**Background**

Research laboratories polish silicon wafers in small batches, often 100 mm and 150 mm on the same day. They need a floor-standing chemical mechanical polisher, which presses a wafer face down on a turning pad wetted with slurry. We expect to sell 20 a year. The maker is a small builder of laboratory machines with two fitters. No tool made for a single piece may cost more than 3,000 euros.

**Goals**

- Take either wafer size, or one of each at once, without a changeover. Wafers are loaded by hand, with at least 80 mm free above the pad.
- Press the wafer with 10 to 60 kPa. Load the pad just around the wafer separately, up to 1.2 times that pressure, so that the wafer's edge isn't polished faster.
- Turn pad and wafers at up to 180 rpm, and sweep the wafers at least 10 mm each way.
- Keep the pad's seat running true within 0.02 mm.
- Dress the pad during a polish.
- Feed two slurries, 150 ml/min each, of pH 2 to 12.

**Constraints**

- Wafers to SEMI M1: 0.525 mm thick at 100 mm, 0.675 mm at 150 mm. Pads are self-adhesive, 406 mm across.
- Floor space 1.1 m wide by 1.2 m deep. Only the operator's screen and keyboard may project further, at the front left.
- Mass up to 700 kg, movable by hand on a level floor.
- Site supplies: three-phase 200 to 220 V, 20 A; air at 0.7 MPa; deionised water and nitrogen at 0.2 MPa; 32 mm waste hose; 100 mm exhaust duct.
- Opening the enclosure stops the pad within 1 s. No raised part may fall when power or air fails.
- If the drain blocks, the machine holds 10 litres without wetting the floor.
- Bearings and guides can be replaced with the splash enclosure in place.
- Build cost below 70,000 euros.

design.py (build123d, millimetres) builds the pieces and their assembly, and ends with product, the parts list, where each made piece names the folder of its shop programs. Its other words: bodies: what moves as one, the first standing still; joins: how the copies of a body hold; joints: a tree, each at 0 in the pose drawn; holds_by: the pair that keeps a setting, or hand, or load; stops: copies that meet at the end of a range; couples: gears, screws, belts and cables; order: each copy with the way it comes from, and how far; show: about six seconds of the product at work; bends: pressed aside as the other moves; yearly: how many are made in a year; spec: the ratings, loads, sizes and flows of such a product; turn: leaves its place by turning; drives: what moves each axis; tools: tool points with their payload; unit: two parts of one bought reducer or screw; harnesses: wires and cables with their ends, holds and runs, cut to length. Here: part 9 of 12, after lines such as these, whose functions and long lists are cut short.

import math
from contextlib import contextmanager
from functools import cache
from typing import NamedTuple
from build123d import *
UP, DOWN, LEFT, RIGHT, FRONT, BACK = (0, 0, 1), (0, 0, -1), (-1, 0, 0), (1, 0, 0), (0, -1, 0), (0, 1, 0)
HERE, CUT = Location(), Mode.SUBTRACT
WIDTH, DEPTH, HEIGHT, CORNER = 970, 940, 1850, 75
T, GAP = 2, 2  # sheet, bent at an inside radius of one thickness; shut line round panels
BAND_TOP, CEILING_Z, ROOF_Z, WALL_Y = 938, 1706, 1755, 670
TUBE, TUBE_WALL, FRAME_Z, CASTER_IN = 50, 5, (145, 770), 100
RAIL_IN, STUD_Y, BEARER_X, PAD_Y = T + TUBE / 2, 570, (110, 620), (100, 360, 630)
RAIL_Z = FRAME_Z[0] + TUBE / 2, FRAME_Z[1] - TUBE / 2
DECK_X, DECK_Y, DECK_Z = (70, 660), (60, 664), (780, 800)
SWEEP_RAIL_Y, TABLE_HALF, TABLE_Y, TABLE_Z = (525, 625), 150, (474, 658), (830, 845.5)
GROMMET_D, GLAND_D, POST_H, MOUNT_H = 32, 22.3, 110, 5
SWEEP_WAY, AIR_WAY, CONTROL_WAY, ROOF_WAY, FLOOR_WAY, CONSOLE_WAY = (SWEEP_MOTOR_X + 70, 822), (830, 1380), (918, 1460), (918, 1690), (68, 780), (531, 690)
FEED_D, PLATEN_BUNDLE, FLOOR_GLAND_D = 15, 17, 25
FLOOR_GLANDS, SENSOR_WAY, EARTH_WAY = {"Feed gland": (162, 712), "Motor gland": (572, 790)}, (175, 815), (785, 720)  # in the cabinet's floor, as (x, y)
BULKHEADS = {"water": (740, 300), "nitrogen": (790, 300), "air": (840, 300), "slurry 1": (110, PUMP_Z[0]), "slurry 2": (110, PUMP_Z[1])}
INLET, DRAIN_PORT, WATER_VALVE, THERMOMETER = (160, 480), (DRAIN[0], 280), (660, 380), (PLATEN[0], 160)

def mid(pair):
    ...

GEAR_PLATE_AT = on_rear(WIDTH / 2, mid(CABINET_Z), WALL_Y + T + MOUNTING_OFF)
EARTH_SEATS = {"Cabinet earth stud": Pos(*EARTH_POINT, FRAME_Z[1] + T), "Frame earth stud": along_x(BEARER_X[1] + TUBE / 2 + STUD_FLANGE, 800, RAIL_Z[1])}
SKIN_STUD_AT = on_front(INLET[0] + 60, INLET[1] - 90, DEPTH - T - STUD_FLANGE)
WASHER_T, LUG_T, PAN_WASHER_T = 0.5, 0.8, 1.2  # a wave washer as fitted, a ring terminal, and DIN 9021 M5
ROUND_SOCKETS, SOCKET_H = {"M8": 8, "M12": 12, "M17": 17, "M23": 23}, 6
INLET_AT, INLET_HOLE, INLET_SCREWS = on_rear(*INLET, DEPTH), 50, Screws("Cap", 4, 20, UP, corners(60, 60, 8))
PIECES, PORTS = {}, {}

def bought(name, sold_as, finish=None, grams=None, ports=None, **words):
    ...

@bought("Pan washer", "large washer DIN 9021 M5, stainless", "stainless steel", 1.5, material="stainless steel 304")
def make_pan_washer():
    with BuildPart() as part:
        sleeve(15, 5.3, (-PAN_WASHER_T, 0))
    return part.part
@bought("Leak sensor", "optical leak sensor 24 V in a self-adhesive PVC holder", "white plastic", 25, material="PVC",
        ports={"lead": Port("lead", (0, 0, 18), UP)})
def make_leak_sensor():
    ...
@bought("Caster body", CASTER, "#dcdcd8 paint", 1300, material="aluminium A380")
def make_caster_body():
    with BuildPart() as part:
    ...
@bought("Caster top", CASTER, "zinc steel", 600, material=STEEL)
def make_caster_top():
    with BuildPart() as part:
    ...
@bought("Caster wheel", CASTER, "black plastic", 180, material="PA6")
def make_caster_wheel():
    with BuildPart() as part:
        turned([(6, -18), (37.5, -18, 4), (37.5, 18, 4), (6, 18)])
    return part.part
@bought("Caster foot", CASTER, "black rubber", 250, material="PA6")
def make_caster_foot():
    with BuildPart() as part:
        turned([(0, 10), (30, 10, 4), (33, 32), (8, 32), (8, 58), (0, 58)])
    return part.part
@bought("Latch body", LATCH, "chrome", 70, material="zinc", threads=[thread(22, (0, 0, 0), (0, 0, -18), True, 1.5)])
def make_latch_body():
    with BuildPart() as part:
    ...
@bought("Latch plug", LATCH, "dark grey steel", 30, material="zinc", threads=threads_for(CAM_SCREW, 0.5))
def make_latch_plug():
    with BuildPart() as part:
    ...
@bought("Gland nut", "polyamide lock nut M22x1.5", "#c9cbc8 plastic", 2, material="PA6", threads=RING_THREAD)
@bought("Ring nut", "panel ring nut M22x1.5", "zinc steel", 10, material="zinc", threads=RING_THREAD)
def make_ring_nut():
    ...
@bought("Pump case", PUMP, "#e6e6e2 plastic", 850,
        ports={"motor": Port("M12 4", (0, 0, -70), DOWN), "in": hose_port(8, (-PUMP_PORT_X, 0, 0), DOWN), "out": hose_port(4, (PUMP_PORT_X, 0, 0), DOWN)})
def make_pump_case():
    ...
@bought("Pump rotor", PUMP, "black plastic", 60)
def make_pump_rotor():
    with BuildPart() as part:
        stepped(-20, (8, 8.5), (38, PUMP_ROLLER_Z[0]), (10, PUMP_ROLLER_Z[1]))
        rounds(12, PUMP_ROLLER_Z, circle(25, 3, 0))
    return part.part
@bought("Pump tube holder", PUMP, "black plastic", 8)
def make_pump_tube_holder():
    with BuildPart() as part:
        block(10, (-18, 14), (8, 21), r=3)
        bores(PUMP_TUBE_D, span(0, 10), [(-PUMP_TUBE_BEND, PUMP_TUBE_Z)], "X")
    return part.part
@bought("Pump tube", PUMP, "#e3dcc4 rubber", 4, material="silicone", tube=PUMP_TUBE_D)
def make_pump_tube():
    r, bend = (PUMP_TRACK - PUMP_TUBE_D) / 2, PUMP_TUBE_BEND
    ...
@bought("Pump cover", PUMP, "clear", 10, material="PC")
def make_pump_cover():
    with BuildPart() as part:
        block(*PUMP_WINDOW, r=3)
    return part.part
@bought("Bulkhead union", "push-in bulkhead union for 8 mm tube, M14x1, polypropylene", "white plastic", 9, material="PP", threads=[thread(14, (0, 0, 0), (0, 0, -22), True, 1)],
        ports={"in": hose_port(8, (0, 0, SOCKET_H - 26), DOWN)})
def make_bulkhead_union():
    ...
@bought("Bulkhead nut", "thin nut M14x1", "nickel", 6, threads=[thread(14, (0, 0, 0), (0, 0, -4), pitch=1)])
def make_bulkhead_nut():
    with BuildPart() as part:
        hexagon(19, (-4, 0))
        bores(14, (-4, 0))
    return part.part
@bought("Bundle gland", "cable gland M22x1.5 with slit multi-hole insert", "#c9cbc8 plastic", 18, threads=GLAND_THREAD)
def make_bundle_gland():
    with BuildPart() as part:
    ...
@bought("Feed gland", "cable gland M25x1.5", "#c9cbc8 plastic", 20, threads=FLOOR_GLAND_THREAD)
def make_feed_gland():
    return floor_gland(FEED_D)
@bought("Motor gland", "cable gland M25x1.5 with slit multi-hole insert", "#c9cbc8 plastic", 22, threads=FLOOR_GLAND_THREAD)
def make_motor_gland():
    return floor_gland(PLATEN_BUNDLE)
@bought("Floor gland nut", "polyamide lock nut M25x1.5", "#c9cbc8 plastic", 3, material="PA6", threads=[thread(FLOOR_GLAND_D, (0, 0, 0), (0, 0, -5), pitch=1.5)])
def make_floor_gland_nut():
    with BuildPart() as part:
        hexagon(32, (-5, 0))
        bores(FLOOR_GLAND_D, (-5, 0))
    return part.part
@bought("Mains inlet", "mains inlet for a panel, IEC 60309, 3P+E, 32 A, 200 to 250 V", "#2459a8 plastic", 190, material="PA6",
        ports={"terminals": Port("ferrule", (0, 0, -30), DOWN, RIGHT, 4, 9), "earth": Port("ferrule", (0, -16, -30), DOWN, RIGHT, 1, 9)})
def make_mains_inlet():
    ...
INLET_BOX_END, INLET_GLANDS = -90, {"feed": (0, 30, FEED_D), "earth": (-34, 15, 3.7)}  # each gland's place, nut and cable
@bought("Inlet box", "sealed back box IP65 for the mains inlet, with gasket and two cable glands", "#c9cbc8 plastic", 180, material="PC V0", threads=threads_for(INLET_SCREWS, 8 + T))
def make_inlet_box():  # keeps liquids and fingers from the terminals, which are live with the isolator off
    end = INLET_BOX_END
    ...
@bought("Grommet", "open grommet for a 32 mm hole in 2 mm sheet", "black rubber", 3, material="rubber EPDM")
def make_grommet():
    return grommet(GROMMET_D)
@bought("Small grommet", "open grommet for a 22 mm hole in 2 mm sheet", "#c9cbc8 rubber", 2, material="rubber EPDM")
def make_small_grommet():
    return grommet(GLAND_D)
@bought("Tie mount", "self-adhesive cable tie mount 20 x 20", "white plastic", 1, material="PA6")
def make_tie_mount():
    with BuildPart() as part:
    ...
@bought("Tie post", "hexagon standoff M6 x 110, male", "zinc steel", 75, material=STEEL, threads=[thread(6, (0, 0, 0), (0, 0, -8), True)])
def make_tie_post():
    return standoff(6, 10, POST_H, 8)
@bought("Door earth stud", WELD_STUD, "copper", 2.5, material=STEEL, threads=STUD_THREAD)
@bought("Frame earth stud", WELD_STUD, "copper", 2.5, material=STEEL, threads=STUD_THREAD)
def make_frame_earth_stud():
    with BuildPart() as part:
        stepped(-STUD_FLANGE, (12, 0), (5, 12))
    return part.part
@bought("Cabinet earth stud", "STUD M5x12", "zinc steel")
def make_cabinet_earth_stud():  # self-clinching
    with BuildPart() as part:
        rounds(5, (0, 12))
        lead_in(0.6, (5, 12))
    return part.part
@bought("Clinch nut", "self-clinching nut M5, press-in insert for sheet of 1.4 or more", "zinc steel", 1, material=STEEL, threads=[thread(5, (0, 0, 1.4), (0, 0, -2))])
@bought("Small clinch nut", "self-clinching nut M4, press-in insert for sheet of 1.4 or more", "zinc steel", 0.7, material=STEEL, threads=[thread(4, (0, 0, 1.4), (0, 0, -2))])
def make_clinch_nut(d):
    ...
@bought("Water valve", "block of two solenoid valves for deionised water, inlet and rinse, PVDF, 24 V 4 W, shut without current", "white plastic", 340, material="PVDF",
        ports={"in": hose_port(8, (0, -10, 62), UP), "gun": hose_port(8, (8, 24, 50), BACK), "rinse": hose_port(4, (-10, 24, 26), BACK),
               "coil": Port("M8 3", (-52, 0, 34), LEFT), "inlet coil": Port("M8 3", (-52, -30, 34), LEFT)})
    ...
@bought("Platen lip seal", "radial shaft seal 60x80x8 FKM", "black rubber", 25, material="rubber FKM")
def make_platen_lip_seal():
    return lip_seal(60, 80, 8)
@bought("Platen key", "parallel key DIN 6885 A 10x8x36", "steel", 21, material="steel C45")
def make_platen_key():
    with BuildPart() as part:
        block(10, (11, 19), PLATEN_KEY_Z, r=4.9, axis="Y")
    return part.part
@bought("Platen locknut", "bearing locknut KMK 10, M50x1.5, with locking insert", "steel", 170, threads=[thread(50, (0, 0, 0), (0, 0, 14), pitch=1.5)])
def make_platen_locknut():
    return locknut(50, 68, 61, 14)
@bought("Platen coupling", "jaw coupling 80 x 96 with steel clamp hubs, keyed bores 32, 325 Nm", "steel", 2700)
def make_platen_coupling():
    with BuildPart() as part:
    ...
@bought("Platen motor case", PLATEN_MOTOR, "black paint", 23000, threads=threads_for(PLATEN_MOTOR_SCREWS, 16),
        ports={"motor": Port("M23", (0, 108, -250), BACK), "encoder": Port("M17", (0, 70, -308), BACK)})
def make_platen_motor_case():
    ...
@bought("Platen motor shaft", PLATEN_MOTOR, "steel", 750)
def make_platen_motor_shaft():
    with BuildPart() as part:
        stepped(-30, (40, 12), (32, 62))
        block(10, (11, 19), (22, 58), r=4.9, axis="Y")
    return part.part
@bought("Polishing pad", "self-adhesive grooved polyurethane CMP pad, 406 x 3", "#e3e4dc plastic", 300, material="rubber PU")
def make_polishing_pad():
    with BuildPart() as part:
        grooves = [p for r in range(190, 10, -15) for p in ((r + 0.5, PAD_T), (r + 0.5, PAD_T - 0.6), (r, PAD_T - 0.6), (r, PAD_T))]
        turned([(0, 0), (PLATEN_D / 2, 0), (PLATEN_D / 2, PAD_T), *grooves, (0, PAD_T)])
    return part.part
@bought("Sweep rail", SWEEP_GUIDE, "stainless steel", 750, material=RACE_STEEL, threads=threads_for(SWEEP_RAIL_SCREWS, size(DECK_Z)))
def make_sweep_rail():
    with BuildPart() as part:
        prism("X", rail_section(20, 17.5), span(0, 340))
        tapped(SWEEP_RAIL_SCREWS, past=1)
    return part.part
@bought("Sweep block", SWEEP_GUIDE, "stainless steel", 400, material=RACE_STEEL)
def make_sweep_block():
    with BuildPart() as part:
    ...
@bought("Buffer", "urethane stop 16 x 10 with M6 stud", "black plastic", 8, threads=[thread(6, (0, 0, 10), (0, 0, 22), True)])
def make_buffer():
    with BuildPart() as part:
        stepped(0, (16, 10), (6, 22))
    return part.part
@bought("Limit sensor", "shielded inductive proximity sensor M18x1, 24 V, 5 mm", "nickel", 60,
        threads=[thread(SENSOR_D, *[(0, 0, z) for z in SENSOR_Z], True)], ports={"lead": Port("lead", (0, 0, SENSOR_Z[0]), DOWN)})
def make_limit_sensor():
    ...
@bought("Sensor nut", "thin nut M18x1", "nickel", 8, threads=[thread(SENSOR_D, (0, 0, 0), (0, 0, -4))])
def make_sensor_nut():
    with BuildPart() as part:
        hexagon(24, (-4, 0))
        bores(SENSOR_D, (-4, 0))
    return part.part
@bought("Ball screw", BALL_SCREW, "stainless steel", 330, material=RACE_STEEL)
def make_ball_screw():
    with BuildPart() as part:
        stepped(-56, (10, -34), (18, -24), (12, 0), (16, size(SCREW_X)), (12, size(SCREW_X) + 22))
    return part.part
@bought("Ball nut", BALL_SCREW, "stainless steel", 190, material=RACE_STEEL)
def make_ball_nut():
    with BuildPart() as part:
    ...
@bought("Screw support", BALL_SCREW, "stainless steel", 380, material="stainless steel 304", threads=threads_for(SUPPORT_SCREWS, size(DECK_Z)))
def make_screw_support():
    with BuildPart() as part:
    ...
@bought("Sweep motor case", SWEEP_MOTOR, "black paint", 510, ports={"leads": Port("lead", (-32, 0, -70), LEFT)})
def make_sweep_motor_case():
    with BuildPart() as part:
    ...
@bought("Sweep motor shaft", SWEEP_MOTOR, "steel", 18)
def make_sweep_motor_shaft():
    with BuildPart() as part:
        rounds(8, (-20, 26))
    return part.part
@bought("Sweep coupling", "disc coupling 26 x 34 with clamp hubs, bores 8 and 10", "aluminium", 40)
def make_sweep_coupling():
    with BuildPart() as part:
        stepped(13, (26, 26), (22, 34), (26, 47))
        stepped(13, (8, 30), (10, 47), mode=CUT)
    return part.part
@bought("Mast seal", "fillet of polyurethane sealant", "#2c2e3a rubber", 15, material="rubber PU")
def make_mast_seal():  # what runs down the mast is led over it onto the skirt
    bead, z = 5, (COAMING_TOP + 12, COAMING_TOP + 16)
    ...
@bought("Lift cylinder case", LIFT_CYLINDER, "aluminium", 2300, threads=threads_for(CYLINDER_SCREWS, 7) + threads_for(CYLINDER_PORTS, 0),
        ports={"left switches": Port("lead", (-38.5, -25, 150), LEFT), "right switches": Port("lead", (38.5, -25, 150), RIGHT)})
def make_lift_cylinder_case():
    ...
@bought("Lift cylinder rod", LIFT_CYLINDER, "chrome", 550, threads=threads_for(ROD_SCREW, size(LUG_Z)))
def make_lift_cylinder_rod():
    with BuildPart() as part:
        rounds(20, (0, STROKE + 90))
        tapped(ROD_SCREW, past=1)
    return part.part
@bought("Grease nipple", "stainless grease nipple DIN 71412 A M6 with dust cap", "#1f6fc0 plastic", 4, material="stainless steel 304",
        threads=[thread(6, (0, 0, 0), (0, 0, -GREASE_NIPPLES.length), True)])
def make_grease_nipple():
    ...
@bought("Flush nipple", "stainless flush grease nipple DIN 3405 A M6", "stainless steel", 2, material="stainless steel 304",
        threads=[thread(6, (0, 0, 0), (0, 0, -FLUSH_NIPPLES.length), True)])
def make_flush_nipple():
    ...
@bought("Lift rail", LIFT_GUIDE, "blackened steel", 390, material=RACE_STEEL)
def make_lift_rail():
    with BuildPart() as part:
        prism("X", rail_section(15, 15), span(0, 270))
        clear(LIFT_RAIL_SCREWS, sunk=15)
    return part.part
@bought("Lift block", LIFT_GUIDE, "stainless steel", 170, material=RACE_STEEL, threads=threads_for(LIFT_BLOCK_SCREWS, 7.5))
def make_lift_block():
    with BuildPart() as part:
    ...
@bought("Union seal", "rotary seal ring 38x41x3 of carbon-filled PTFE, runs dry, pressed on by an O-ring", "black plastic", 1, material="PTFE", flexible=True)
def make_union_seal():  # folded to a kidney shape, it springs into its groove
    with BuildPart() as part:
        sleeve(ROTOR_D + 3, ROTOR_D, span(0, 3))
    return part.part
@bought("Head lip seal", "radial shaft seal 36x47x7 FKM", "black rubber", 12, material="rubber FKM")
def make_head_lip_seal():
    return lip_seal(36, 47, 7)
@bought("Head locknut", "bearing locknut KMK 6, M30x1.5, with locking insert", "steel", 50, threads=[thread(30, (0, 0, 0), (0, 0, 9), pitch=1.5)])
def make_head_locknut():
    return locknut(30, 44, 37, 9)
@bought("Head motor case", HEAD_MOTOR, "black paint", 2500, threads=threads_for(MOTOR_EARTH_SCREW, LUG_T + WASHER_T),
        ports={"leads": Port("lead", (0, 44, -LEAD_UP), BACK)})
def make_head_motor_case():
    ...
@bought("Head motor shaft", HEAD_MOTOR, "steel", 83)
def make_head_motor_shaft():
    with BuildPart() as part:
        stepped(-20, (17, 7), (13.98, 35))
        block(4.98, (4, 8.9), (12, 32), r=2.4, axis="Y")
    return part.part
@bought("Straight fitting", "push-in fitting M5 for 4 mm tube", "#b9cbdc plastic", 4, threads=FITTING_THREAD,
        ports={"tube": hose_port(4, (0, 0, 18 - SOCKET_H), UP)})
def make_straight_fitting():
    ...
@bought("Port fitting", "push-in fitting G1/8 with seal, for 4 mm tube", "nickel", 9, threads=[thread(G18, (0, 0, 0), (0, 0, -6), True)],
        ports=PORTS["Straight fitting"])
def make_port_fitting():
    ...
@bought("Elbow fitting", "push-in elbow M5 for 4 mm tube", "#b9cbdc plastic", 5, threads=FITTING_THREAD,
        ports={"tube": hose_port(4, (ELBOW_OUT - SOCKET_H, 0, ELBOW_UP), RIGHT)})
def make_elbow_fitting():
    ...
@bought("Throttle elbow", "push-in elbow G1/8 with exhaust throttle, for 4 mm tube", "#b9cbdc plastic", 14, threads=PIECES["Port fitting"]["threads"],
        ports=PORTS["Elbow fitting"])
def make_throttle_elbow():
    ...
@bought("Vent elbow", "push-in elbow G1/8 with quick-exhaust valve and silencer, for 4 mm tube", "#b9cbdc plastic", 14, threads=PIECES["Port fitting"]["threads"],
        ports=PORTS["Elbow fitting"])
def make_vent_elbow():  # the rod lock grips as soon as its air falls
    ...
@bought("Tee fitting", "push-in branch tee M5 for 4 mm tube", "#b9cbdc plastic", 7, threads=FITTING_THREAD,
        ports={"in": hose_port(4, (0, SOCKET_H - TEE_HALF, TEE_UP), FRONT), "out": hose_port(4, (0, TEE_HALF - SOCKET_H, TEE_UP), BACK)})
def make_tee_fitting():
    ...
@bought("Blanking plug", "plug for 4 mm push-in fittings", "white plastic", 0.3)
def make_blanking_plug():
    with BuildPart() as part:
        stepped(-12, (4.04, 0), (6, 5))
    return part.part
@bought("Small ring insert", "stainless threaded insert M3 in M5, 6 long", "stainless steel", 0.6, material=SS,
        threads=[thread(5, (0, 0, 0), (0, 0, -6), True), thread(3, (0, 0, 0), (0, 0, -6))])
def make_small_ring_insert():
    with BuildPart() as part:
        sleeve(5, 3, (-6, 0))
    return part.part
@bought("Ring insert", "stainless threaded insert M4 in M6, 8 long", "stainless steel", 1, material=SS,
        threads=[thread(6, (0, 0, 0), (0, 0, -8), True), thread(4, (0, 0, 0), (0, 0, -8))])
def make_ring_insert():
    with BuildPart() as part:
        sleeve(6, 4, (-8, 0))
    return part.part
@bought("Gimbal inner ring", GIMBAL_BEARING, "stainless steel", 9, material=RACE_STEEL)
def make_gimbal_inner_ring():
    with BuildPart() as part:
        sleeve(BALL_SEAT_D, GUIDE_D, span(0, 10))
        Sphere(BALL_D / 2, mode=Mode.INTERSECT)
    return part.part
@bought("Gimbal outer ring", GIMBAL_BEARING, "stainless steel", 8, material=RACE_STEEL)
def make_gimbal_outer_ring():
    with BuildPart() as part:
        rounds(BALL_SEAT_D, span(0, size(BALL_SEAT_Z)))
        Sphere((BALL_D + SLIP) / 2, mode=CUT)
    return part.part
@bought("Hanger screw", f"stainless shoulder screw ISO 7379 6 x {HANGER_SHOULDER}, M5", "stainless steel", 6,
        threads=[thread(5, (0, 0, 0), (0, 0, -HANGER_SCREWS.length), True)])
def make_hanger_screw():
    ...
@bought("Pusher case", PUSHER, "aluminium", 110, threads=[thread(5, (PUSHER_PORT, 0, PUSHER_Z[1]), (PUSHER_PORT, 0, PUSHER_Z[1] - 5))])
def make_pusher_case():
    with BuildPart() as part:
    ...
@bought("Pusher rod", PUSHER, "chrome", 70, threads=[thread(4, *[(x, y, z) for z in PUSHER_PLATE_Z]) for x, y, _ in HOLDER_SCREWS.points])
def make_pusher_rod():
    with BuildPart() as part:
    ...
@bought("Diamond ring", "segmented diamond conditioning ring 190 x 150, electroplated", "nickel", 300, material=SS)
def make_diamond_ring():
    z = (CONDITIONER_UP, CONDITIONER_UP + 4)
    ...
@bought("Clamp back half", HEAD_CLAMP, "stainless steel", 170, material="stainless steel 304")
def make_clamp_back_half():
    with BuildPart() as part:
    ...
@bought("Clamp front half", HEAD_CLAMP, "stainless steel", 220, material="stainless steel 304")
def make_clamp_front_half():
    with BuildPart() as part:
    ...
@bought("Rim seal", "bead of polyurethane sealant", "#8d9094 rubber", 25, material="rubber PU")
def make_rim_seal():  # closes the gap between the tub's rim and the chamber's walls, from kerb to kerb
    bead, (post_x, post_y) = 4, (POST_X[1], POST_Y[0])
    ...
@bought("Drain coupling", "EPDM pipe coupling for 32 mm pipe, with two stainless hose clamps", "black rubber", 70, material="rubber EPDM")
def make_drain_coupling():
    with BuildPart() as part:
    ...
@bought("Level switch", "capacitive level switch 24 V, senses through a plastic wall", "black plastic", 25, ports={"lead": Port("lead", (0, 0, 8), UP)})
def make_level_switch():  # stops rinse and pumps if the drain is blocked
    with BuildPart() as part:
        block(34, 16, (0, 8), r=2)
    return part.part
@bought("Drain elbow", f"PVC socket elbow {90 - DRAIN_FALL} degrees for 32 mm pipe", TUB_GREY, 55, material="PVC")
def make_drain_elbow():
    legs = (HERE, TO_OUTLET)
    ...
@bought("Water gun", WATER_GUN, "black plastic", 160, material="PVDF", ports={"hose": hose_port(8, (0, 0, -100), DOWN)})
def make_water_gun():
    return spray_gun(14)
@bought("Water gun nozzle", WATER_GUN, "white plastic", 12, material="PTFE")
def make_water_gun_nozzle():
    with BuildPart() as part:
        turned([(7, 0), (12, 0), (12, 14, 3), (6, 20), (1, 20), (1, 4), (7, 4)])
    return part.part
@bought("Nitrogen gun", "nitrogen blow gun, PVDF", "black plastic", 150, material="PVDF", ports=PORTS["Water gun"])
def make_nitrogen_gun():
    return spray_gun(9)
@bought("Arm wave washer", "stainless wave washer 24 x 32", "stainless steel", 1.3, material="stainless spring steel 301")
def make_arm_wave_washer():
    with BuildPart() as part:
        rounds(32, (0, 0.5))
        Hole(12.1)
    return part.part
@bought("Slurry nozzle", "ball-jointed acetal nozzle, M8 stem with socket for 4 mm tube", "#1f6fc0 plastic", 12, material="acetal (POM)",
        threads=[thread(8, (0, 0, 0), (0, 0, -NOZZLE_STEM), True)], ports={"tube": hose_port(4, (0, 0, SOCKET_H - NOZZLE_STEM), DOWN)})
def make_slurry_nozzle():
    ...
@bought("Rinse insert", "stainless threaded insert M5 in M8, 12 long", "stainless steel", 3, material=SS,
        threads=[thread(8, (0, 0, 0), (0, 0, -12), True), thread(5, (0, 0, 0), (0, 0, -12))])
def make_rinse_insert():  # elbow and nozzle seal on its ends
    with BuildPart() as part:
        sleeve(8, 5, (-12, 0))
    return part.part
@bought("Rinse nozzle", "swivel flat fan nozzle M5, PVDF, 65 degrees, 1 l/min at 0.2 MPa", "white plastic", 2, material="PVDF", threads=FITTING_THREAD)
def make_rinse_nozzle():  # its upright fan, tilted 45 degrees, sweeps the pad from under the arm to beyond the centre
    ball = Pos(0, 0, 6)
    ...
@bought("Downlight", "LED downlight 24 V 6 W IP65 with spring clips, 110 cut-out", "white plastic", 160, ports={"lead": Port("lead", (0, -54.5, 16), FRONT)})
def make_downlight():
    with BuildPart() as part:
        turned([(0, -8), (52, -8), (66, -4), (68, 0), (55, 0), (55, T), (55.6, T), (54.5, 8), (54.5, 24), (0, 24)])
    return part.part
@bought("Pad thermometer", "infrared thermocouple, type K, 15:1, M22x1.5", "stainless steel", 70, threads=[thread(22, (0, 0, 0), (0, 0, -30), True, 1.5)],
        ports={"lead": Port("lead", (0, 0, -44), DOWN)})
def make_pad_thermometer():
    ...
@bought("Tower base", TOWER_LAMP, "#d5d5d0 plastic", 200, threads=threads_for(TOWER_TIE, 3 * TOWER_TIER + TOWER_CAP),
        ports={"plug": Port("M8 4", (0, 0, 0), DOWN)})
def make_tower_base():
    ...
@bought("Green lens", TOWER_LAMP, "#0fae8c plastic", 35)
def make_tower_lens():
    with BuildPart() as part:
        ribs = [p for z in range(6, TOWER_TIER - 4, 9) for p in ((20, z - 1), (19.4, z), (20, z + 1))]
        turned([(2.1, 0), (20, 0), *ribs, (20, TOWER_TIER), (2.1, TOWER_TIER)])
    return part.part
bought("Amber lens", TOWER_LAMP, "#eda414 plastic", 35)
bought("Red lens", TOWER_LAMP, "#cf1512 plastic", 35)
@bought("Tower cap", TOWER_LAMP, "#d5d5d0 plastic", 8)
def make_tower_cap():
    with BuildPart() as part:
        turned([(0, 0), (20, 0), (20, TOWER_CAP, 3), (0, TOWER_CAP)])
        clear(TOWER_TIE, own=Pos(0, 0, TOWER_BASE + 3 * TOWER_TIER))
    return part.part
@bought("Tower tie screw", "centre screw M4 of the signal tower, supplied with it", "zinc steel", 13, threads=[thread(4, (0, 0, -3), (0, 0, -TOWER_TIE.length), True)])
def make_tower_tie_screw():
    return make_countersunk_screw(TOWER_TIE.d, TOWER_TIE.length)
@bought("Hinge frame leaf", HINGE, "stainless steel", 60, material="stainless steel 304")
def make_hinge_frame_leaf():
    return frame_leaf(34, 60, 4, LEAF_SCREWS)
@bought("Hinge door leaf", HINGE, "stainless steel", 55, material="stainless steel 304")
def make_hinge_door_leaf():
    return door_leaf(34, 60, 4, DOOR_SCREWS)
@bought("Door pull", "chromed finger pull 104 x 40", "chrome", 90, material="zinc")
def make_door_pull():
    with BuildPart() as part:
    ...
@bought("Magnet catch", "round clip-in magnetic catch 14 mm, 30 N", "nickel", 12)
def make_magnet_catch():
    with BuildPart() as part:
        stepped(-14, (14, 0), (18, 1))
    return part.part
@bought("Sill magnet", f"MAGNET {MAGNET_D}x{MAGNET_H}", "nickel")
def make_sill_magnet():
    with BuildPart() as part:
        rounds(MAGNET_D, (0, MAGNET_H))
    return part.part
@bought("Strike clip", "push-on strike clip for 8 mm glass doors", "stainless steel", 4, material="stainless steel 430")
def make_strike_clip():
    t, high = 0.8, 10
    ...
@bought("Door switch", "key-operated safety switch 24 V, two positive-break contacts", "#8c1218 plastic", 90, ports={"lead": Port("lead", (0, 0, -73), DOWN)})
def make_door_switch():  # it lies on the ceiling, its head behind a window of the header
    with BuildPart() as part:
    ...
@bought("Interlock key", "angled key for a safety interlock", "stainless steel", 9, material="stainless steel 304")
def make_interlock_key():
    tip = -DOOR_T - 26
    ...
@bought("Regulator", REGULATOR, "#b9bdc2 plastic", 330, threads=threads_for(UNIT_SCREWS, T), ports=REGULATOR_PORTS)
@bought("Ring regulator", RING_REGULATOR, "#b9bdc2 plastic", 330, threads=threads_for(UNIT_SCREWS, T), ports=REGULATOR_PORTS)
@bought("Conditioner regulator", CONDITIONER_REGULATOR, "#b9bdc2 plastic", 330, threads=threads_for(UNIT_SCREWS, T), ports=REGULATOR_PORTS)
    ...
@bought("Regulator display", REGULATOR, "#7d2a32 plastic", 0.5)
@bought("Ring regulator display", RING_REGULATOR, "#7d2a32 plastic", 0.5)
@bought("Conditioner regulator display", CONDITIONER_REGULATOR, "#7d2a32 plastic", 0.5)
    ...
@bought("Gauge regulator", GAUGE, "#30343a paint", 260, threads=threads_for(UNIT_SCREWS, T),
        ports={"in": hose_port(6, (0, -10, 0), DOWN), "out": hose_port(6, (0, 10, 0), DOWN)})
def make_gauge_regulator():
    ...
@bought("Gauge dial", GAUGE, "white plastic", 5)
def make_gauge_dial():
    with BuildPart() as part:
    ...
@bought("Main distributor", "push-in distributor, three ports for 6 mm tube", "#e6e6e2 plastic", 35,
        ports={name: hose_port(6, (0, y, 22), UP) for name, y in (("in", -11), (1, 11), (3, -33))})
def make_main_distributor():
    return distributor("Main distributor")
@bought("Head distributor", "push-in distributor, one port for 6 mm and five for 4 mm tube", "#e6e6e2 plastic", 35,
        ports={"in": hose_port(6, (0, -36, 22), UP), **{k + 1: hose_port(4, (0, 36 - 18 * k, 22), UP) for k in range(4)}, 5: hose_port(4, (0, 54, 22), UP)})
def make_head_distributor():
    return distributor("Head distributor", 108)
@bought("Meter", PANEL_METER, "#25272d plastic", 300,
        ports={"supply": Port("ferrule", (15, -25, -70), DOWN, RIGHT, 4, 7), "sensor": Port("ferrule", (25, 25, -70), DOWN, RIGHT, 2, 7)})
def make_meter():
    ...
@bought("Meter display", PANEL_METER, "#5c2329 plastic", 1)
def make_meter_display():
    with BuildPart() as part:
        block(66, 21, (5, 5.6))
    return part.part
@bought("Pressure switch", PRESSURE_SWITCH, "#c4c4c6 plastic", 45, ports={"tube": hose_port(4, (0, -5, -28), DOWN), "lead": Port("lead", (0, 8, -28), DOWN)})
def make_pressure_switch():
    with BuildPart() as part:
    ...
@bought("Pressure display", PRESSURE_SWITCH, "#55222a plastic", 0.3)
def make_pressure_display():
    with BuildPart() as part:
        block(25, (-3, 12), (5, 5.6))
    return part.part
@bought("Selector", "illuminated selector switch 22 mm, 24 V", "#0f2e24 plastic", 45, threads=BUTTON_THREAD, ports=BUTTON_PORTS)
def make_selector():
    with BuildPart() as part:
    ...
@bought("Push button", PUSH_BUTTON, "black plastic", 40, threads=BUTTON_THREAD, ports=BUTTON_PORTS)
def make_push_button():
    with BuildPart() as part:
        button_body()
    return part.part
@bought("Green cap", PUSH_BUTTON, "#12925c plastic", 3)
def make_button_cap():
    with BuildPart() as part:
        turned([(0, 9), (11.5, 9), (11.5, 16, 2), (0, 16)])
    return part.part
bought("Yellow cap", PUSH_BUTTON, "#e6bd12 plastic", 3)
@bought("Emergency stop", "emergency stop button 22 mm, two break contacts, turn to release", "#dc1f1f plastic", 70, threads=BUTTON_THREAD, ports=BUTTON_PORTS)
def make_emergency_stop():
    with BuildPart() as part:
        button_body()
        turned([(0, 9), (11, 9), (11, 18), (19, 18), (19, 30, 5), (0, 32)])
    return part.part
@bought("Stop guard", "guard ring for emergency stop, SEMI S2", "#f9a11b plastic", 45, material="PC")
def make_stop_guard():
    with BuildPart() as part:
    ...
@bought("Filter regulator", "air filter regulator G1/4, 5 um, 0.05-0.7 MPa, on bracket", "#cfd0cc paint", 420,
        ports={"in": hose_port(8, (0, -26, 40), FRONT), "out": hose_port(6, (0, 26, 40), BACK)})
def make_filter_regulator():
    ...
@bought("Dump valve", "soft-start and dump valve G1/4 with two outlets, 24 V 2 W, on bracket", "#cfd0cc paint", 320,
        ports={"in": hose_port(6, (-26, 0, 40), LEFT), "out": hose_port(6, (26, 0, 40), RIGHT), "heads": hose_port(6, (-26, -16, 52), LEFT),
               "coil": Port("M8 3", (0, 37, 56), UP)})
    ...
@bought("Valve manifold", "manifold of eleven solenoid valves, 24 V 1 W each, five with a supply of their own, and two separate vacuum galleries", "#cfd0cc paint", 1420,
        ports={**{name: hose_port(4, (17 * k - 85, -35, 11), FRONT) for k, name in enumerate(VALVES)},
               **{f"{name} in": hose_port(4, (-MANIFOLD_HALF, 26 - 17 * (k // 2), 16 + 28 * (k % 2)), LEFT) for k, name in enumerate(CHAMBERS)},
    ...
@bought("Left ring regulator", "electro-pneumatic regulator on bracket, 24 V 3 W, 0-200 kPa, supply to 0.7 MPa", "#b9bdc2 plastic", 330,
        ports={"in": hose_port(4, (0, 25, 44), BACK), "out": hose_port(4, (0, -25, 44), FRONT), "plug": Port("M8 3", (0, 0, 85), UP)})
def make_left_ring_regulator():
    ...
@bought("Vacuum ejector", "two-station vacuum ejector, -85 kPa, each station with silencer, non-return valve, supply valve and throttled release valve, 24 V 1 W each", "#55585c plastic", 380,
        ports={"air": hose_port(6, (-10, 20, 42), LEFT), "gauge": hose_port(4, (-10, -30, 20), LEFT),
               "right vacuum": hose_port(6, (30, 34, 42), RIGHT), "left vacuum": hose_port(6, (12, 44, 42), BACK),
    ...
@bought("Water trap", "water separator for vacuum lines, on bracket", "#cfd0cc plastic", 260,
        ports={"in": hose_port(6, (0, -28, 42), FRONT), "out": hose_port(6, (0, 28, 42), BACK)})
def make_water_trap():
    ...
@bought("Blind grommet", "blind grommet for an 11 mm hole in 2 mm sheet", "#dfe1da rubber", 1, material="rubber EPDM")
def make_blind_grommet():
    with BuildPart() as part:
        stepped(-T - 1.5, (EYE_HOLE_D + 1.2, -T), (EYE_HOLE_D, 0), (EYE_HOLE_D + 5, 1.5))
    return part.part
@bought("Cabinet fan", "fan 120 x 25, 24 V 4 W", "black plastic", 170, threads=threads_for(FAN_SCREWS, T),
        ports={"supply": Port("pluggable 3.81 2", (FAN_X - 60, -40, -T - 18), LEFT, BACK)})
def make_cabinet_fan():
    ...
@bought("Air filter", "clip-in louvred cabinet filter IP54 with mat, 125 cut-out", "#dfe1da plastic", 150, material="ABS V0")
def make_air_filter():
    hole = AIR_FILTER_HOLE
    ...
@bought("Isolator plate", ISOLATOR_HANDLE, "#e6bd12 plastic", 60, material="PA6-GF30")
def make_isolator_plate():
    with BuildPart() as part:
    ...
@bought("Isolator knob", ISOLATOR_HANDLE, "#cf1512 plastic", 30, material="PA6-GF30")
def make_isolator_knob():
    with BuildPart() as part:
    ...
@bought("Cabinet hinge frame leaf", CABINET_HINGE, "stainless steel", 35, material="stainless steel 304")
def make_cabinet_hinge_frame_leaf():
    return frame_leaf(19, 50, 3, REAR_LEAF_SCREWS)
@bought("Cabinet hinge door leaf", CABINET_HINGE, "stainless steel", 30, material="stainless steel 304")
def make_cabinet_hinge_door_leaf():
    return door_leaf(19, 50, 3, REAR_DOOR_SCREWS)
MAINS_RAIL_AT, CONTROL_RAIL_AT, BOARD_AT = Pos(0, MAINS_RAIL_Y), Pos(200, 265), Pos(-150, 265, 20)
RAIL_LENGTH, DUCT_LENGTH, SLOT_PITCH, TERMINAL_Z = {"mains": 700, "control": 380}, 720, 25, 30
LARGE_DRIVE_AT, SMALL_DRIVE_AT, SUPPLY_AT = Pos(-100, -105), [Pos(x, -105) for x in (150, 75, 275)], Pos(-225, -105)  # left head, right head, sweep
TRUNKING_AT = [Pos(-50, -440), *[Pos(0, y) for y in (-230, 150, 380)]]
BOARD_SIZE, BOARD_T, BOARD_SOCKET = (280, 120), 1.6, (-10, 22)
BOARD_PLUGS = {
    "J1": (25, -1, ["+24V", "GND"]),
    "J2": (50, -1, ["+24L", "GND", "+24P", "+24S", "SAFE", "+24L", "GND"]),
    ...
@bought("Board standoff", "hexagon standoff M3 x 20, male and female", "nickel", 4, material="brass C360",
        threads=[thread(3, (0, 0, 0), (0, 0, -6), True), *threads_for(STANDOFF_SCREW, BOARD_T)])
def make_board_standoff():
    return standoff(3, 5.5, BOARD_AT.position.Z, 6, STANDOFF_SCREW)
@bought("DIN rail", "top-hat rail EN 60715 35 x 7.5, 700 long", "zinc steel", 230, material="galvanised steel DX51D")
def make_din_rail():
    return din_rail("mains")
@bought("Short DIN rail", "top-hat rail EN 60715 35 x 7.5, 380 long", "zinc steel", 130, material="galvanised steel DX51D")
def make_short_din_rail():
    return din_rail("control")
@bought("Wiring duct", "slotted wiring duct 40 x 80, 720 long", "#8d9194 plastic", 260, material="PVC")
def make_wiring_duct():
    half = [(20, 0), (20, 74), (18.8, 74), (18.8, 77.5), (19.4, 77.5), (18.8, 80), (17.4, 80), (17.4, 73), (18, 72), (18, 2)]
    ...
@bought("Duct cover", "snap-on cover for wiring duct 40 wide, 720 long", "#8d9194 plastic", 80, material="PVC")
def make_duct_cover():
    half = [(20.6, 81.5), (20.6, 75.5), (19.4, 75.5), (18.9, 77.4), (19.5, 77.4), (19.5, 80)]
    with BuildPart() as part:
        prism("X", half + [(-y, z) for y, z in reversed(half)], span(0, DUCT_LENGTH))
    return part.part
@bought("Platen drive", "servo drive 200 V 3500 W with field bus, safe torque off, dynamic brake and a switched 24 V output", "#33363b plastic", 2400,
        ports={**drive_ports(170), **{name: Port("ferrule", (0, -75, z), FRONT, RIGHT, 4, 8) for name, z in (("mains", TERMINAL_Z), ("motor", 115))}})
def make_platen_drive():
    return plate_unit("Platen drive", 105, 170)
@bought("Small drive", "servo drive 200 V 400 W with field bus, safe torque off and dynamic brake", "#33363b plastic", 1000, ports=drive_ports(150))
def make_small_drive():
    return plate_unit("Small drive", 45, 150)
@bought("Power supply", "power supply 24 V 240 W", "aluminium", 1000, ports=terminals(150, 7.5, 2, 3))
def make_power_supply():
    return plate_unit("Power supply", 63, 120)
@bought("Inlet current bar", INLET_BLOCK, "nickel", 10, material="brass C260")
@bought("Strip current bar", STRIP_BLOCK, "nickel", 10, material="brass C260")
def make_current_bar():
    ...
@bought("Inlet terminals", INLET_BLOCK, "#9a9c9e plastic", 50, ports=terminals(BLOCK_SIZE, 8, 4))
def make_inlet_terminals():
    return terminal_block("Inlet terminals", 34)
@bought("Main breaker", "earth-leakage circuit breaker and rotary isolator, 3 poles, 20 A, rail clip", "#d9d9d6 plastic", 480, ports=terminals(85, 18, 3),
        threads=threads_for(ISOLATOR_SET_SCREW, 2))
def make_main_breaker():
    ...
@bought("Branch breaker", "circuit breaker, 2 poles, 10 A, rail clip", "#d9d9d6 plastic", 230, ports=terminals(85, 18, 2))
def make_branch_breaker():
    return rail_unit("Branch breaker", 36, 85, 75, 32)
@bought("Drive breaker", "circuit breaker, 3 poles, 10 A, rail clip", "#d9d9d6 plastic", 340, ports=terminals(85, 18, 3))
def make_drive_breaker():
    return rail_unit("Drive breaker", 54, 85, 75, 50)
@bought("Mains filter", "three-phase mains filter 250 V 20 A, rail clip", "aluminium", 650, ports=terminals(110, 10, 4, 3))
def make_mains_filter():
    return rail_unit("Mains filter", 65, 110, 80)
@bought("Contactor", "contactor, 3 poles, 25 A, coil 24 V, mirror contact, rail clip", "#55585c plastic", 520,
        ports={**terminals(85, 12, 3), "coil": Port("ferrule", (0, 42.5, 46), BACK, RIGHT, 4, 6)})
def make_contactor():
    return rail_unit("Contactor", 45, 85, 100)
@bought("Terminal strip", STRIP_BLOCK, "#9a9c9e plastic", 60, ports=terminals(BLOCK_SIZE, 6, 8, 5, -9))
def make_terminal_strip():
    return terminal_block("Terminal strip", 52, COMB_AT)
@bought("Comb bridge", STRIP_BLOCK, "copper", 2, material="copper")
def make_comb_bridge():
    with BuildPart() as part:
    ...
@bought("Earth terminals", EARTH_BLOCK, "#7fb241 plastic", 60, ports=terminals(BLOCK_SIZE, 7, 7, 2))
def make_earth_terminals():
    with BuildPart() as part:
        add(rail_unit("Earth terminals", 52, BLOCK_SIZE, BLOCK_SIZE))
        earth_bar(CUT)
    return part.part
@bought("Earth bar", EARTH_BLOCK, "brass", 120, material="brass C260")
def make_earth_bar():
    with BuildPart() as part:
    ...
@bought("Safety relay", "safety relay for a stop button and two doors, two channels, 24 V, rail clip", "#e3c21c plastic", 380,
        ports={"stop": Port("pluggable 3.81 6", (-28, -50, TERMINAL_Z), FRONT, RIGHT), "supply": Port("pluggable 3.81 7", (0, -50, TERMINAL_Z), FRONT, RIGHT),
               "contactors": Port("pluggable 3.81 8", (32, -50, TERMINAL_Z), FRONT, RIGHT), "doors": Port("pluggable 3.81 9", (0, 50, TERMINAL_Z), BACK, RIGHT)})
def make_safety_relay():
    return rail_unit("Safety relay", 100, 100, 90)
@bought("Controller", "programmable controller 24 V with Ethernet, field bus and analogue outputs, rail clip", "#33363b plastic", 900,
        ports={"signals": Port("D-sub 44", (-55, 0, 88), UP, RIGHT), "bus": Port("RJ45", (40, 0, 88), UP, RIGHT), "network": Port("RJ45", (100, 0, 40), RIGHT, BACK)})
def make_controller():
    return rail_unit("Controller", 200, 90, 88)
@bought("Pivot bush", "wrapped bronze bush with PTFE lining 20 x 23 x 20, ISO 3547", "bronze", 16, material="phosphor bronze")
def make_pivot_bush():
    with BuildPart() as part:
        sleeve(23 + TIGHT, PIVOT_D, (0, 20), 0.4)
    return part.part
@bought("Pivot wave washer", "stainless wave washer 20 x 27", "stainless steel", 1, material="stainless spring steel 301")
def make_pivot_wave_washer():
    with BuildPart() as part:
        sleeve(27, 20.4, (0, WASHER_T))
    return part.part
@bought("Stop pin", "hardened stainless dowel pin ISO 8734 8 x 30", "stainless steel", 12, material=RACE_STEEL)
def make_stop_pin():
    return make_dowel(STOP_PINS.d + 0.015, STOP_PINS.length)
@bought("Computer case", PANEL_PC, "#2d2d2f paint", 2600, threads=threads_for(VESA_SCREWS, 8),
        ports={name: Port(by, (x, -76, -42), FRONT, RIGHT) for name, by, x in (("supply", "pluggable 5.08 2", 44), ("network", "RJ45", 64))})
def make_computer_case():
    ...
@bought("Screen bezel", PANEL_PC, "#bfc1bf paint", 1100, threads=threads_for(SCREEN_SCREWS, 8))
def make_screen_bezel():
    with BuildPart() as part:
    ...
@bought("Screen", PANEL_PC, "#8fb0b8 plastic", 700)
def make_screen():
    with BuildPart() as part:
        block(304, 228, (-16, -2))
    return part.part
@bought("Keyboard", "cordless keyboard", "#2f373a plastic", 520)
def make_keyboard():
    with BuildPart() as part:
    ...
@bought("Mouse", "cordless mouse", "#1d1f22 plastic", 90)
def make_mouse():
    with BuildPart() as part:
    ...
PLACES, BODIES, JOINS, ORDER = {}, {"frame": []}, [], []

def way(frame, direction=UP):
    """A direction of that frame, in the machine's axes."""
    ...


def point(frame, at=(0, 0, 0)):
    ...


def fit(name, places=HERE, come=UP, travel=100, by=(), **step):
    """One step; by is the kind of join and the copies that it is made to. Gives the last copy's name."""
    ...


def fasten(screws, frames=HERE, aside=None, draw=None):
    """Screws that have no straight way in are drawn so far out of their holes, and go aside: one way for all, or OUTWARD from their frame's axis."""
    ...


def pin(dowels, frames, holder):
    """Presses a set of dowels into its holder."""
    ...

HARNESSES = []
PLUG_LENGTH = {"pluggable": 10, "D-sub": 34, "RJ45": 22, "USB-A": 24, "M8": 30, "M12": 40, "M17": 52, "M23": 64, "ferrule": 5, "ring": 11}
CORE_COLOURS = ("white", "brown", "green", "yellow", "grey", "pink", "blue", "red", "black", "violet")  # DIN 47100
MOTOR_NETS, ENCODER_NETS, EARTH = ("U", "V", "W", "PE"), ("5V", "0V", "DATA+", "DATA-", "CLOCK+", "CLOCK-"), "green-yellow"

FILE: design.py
class Harness:
    """Ends and holds give back their names, by which runs, wires and cables find them."""

    def __init__(self, name):
        self.words, self.spots = {"name": name, "ends": {}, "holds": {}, "runs": [], "wires": [], "cables": []}, {}

    def __enter__(self):
        return self

    def __exit__(self, *_):
        HARNESSES.append({**self.words, "after": ORDER[-1]["put"][-1]})

    def enter(self, kind, name, spot, heading, **words):
        self.words[kind][name], self.spots[name] = words, (Vector(spot), Vector(heading))
        return name

    def end(self, copy, port_name, **words):
        piece, number = copy.rsplit("-", 1)
        frame, port = PLACES[piece][int(number) - 1], PORTS[piece][port_name]
        kind, out = port.by.split()[0], way(frame, port.out)
        mouth = point(frame, Vector(port.at) + Vector(port.out) * (SOCKET_H if kind in ("fitting", *ROUND_SOCKETS) else 0))
        if port.row:
            words["row"] = way(frame, port.row)
        words.update({"pitch": port.size} if kind == "ferrule" else {"keyed": "label"} if kind in PLUG_LENGTH else {})
        return self.enter("ends", f"{copy} {port_name}", Vector(mouth) + Vector(out) * PLUG_LENGTH.get(kind, 0), out, on=copy, by=port.by, at=mouth, out=out, **words)

    def board(self, ref):
        frame = GEAR_PLATE_AT * BOARD_AT
        x, side, _ = BOARD_PLUGS.get(ref, (0, 0, None))
        at, out = ((x, side * (BOARD_SIZE[1] / 2 + PLUG_LENGTH["pluggable"]), 6), (0, side, 0)) if side else ((*BOARD_SOCKET, 12 + PLUG_LENGTH["D-sub"]), UP)
        return self.enter("ends", ref, point(frame, at), way(frame, out), board="Interface board-1", ref=ref, keyed="coding pins")

    def lug(self, copy, seat, out):
        return self.enter("ends", copy, seat.position + Vector(out) * PLUG_LENGTH["ring"], out, on=copy, by="ring M5", at=point(seat), out=list(out), row=way(seat))

    def hold(self, at, along, **words):
        return self.enter("holds", f"{'hold' if words else 'fork'} {len(self.words['holds']) + 1}", at, along, at=point(HERE, at), along=list(along), **words)

    def tie(self, host, at, face, along, d, aside=None):
        """Sticks a mount on that face of the host, and ties a bundle of this diameter to it. Deep inside, the mount comes from aside."""
        path = {"path": [[15 * v for v in face], list(aside)]} if aside else {}
        mount = fit("Tie mount", Plane(at, along, face).location, face, 10, by=("glue", host), **path)
        return self.hold(Vector(at) + Vector(face) * (MOUNT_H + d / 2), along, tie=mount)

    def gland(self, near):
        number, frame = min(enumerate(PLACES["Bundle gland"], 1), key=lambda copy: math.dist((copy[1].position.X, copy[1].position.Z), near))
        return self.hold(point(frame, (0, 0, 19)), way(frame), by=f"Bundle gland-{number}")

    def floor_gland(self, name):
        return self.hold(point(PLACES[name][0], (0, 0, 19)), UP, by=f"{name}-1")

    def length(self, start, points, end):
        """Of a smooth curve through the points that leaves each plug or hold the way it points."""
        path = [self.spots[start][0], *map(Vector, points), self.spots[end][0]]
        first, last = (heading if name in self.words["ends"] or heading.dot(toward) > 0 else -heading
                       for name, toward in ((start, path[1] - path[0]), (end, path[-2] - path[-1])) for heading in [self.spots[name][1]])
        return math.ceil(Edge.make_spline(path, [first, -last]).length - 0.01)

    def run(self, *via, **words):
        """Ends and holds in turn, with points between them; a number after one of them is the free length to the next."""
        marks, laid = [k for k, item in enumerate(via) if isinstance(item, str)], [via[0]]
        for a, b in zip(marks, marks[1:]):
            points = [list(item) for item in via[a + 1:b] if not isinstance(item, int)]
            free = via[a + 1] if isinstance(via[a + 1], int) else 0 if words.get("dressed") else self.length(via[a], points, via[b])
            laid += [free, *points, via[b]]
        self.words["runs"].append({"via": laid, **words})

    def duct(self, number, *names, lane=24, cables=None):
        """Leads each end through the nearest slot of a wiring duct, and joins it to the others and to the ties in that duct.
        Wires are dressed square; the ends named in cables sweep in toward one side."""
        frame, cables, stations, trunk = GEAR_PLATE_AT * TRUNKING_AT[number - 1], cables or {}, {}, []
        for name in names:
            x, y, z = point(frame.inverse(), self.spots[name][0])
            slot, side = SLOT_PITCH * round(x / SLOT_PITCH), cables.get(name, 0)
            branch = [name] if name in self.words["holds"] else [name, point(frame, (slot - side, math.copysign(24, y), min(z, 50)))]
            stations.setdefault(slot + 1.4 * SLOT_PITCH * side, []).append(branch)
        for x, branches in sorted(stations.items()):
            centre = point(frame, (x, 0, lane))
            if len(branches[0]) == 1:
                trunk += branches[0]
            elif len(branches) == 1 and x in (min(stations), max(stations)):
                trunk += [centre, *reversed(branches[0])] if trunk else [*branches[0], centre]
            else:
                trunk.append(self.hold(centre, RIGHT))
                for branch in branches:
                    self.run(*branch, trunk[-1], dressed=branch[0] not in cables)
        self.run(*trunk, dressed=True, **{"in": f"Wiring duct-{number}"} if cables else {})

    def duct_tie(self, number, side, d):
        frame = GEAR_PLATE_AT * TRUNKING_AT[number - 1]
        return self.tie(f"Wiring duct-{number}", point(frame, (side * (DUCT_LENGTH / 2 - 12), 0, 2)), BACK, RIGHT, d)

    def wires(self, a, b, nets, section, amps, first=(1, 1), colour="black"):
        self.words["wires"] += [[net, f"{a}.{first[0] + k}", f"{b}.{first[1] + k}", f"{section} mm2 {EARTH if net == 'PE' else colour}", 0 if net == "PE" else amps]
                                for k, net in enumerate(nets)]

    def cable(self, a, b, nets, kind, amps, first=(1, 1), **words):
        cores = [[net, str(first[0] + k), str(first[1] + k), EARTH if net == "PE" else CORE_COLOURS[k % 10], 0 if net == "PE" else amps] for k, net in enumerate(nets)]
        self.words["cables"].append({"kind": f"{len(cores)}x{kind} cable", "from": a, "to": b, "cores": cores, **words})

    def lead(self, a, b, kind, d):
        """A hose, or a cable that is sold ready-made."""
        self.words["cables"].append({"kind": kind, "d": d, "from": a, "to": b})

    def from_board(self, ref, kind, *loads):
        """A cable to each load in turn, from the next pins of the board's plug. A load is its end, its number of cores and its amps."""
        pin = 0
        for end, cores, amps in loads:
            self.cable(ref, end, BOARD_PLUGS[ref][2][pin:pin + cores], kind, amps, (pin + 1, 1))
            pin += cores


def hose_kind(d, material="PU"):
    return f"{material} hose {d}x{ {4: 2.5, 6: 4, 8: 6}[d]}", d


def link(name, kind, start, end, *points):
    """A short hose or patch cable from port to port."""
    with Harness(name) as h:
        a, b = h.end(*start), h.end(*end)
        h.run(a, *points, b)
        h.lead(a, b, *kind)


def bulkhead(name):
    return f"Bulkhead union-{list(BULKHEADS).index(name) + 1}", "in"


def up_rear_skin(h, name):
    """The bow from a bulkhead union up to a tie on the rear skin."""
    x, z = BULKHEADS[name]
    return (x, DEPTH - 105, z + 70), h.tie("Rear skin-1", (x, DEPTH - T, z + 220), FRONT, UP, 8, (0, -130, 0))


def named(name, nets):
    return [net if net == "PE" else f"{name.upper().replace(' ', '_')}_{net}" for net in nets]


def phases(stage, *poles):
    return [f"{stage}L{pole}" for pole in poles or (1, 2, 3)]


def on_plate(x, y, z=0):
    return point(GEAR_PLATE_AT, (x, y, z))


DRIVES = {"Small drive-3": SMALL_DRIVE_AT[2], "Small drive-1": SMALL_DRIVE_AT[0], "Small drive-2": SMALL_DRIVE_AT[1], "Platen drive-1": LARGE_DRIVE_AT}
BEARER_Z, LEFT_RAIL_X, RIGHT_RAIL_X, FROM_BASE = FRAME_Z[1] - TUBE, T + TUBE, WIDTH - T - TUBE, (0, 0, -80)


def fit_lug_nut(seat, aside):
    for name, sold_as, z in (("Lock washer M5", "DIN137 M5", LUG_T), ("Nut M5", "ISO4032 M5", LUG_T + WASHER_T)):
        bought(name, sold_as, "stainless steel")
        fit(name, seat * Pos(0, 0, z), path=[way(seat, (0, 0, 20)), list(aside)])


# Amps from the mains at full load. Each head's drive has a pair of phases of its own; the sweep's drive and the 24 V supply share the third pair
PLATEN_AMPS, HEAD_AMPS, SWEEP_AMPS, SUPPLY_AMPS = 12, 3, 1, 1.3
BRANCH_AMPS = round(math.sqrt(3) * HEAD_AMPS, 1)
LINE_AMPS = PLATEN_AMPS + BRANCH_AMPS


def wire_mains():
    def box_gland(name):
        return h.hold(point(INLET_AT, (0, INLET_GLANDS[name][0], INLET_BOX_END - 10)), BACK, by="Inlet box-1", after="Inlet box-1")

    fit("Mains inlet", INLET_AT, BACK)
    with Harness("Mains feed") as h:
        source, inlet = h.end("Mains inlet-1", "terminals"), h.end("Inlet terminals-1", "bottom")
        h.run(source, box_gland("feed"), (INLET[0], 730, 580), h.floor_gland("Feed gland"), inlet)
        h.cable(source, inlet, [*phases(""), "PE"], "4 rubber", LINE_AMPS, d=FEED_D)
    with Harness("Rear skin earth") as h:
        a, b = h.end("Mains inlet-1", "earth"), h.lug("Frame earth stud-2", SKIN_STUD_AT, LEFT)
        h.run(a, box_gland("earth"), (INLET[0], 805, 415), (INLET[0], 880, 392), b)
        h.wires(a, b, ["PE"], 2.5, 0)
    fit_lug_nut(SKIN_STUD_AT, (0, -150, 0))
    fit("Inlet box", INLET_AT, FRONT, 30)  # slid up both leads once they are connected
    fasten(INLET_SCREWS, INLET_AT)

    units = ("Main breaker-1", "Mains filter-1", "Contactor-1", "Contactor-2", "Drive breaker-1", "Branch breaker-1", "Terminal strip-1", "Earth terminals-1")
    with Harness("Mains") as h:
        inlet, breaker, line_filter, first, second, drive_breaker, supply_breaker, strip, earth = (h.end(copy, "top") for copy in ("Inlet terminals-1", *units))
        *small, platen = (h.end(copy, "mains") for copy in DRIVES)
        supply = h.end("Power supply-1", "bottom")
        h.duct(2, *h.spots)
        for a, b, nets, amps in ((inlet, breaker, phases(""), LINE_AMPS), (line_filter, first, phases(2), LINE_AMPS), (line_filter, supply_breaker, phases(2, 1, 2), SUPPLY_AMPS),
                                 (second, platen, phases(4), PLATEN_AMPS), (second, drive_breaker, phases(4), BRANCH_AMPS)):
            h.wires(a, b, nets, 4, amps)
        branches = (phases(5, 1, 2), SUPPLY_AMPS), (phases(6, 1, 2), SWEEP_AMPS), (phases(6, 3, 1), HEAD_AMPS), (phases(6, 2, 3), HEAD_AMPS)
        for k, (load, (nets, amps)) in enumerate(zip((supply, *small), branches)):
            h.wires(strip, load, nets, 1.5, amps, (2 * k + 1, 1))
            h.wires(earth, load, ["PE"], 1.5, 0, (k + 1, 3))
        for k, load in enumerate((platen, line_filter, inlet)):
            h.wires(earth, load, ["PE"], 4, 0, (k + 5, 4))
    for name, pair, stage in (("Filter link", units[:2], 1), ("Contactor link", units[2:4], 3)):
        with Harness(name) as h:
            a, b = (h.end(copy, "bottom") for copy in pair)
            h.duct(1, a, b)
            h.wires(a, b, phases(stage), 4, LINE_AMPS)
    with Harness("Branch links") as h:
        drive_breaker, supply_breaker, strip = (h.end(copy, "bottom") for copy in units[4:7])
        h.duct(1, drive_breaker, supply_breaker, strip)
        h.wires(supply_breaker, strip, phases(5, 1, 2), 1.5, SUPPLY_AMPS)
        h.wires(drive_breaker, strip, phases(6), 1.5, BRANCH_AMPS, (1, 3))

    with Harness("Earth") as h:
        earth, cabinet, frame = h.end(units[-1], "bottom"), *[h.lug(f"{name}-1", seat, FRONT) for name, seat in EARTH_SEATS.items()]
        fork = h.hold((*EARTH_WAY, 820), UP)
        h.run(earth, fork, (*EARTH_WAY, 795), (740, 780, 795), (740, 830, 776), cabinet, dressed=True)
        h.run(fork, (*EARTH_WAY, 745), (650, 740, 745), frame, dressed=True)
        for k, stud in enumerate((cabinet, frame)):
            h.wires(earth, stud, ["PE"], 4, 0, (k + 1, 1))
    for seat, aside in zip(EARTH_SEATS.values(), ((0, 0, 40), FROM_BASE)):
        fit_lug_nut(seat, aside)


def wire_platen():
    with Harness("Platen motor") as h:
        motor, encoder = (h.end("Platen motor case-1", port) for port in ("motor", "encoder"))
        power, feedback, inputs = (h.end("Platen drive-1", port, fitted_in_place=True) for port in ("motor", "encoder", "inputs"))
        leak, water = h.end("Leak sensor-1", "lead"), h.end("Water valve-1", "inlet coil")
        fork, high = h.hold((400, 630, 350), BACK), h.hold(on_plate(-97, -395, 100), UP, tie="Tie post-1")
        for end in (motor, encoder, leak):
            h.run(end, fork)
        below = h.hold((*FLOOR_GLANDS["Motor gland"], 660), UP)
        h.run(fork, (520, 760, 480), below, cover="ties")
        h.run(water, (520, 880, 380), (560, 820, 540), below)
        h.run(below, h.floor_gland("Motor gland"), high)
        h.run(high, power)
        for end, over in ((feedback, (-88, -170, 245)), (inputs, (-135, -130, 215))):
            h.run(high, on_plate(*over), end)
        h.cable(inputs, leak, named("leak", ("24V", "COM", "WET")), "0.14 screened", 0.02)
        h.cable(inputs, water, named("water", ("ON", "COM")), "0.25", 0.2, (4, 1))
        h.cable(power, motor, named("platen", MOTOR_NETS), "2.5 screened", 14)
        h.cable(feedback, encoder, named("platen", ENCODER_NETS), "0.14 screened", 0.2)


def wire_small_drive(h, copy, hold, motor, over):
    """Motor and encoder cables from the last hold, each over its point, to the drive. Gives the plug for the axis's switches."""
    power, feedback, inputs = (h.end(copy, port, fitted_in_place=True) for port in ("motor", "encoder", "inputs"))
    for end, at in zip((power, feedback, inputs), over):
        h.run(hold, point(GEAR_PLATE_AT * DRIVES[copy], at), end)
    h.cable(power, motor, named(h.words["name"], MOTOR_NETS), "0.5 screened robot", 2.8)
    h.cable(feedback, motor, named(h.words["name"], ENCODER_NETS), "0.14 screened robot", 0.2, (1, len(MOTOR_NETS) + 1))
    return inputs


def wire_sweep():
    with Harness("Sweep") as h:
        motor, right, left = h.end("Sweep motor case-1", "leads"), h.end("Limit sensor-1", "lead"), h.end("Limit sensor-2", "lead")
        gather, post = h.tie("Deck bearer-1", (BEARER_X[0] + TUBE / 2, 740, RAIL_Z[1]), RIGHT, BACK, 6, FROM_BASE), h.hold(on_plate(355, -380, 80), UP, tie="Tie post-2")
        floor = [h.tie("Cabinet floor-1", (x, 730, FRAME_Z[1] + T), UP, RIGHT, 13, (0, 300, 60)) for x in (620, 430, 300)]
        h.run(motor, *[(SWEEP_WAY[0], y, z) for y, z in ((mid(SWEEP_RAIL_Y), TABLE_Z[1] + 8), (WALL_Y, SWEEP_WAY[1]))], *floor, (170, 755, 820), post, cover="spiral")
        h.run(gather, (160, 800, 745), (*SENSOR_WAY, FRAME_Z[1]), (*SENSOR_WAY, FRAME_Z[1] + 25), post)
        h.run(left, (180, 600, 725), (143, 680, 742), gather)
        h.run(right, (495, mid(SWEEP_RAIL_Y), 735), h.tie("Deck-1", (345, mid(SWEEP_RAIL_Y), DECK_Z[0]), DOWN, RIGHT, 3.5), (260, 605, 760), (160, 670, 752), gather)
        inputs = wire_small_drive(h, "Small drive-3", post, motor, ((10, -95, 195), (20, -50, 220), (35, 10, 185)))
        for k, sensor in enumerate((right, left)):
            h.cable(inputs, sensor, named("sweep", ("24V", "COM", f"LIMIT{k + 1}")), "0.14", 0.02, (3 * k + 1, 1))
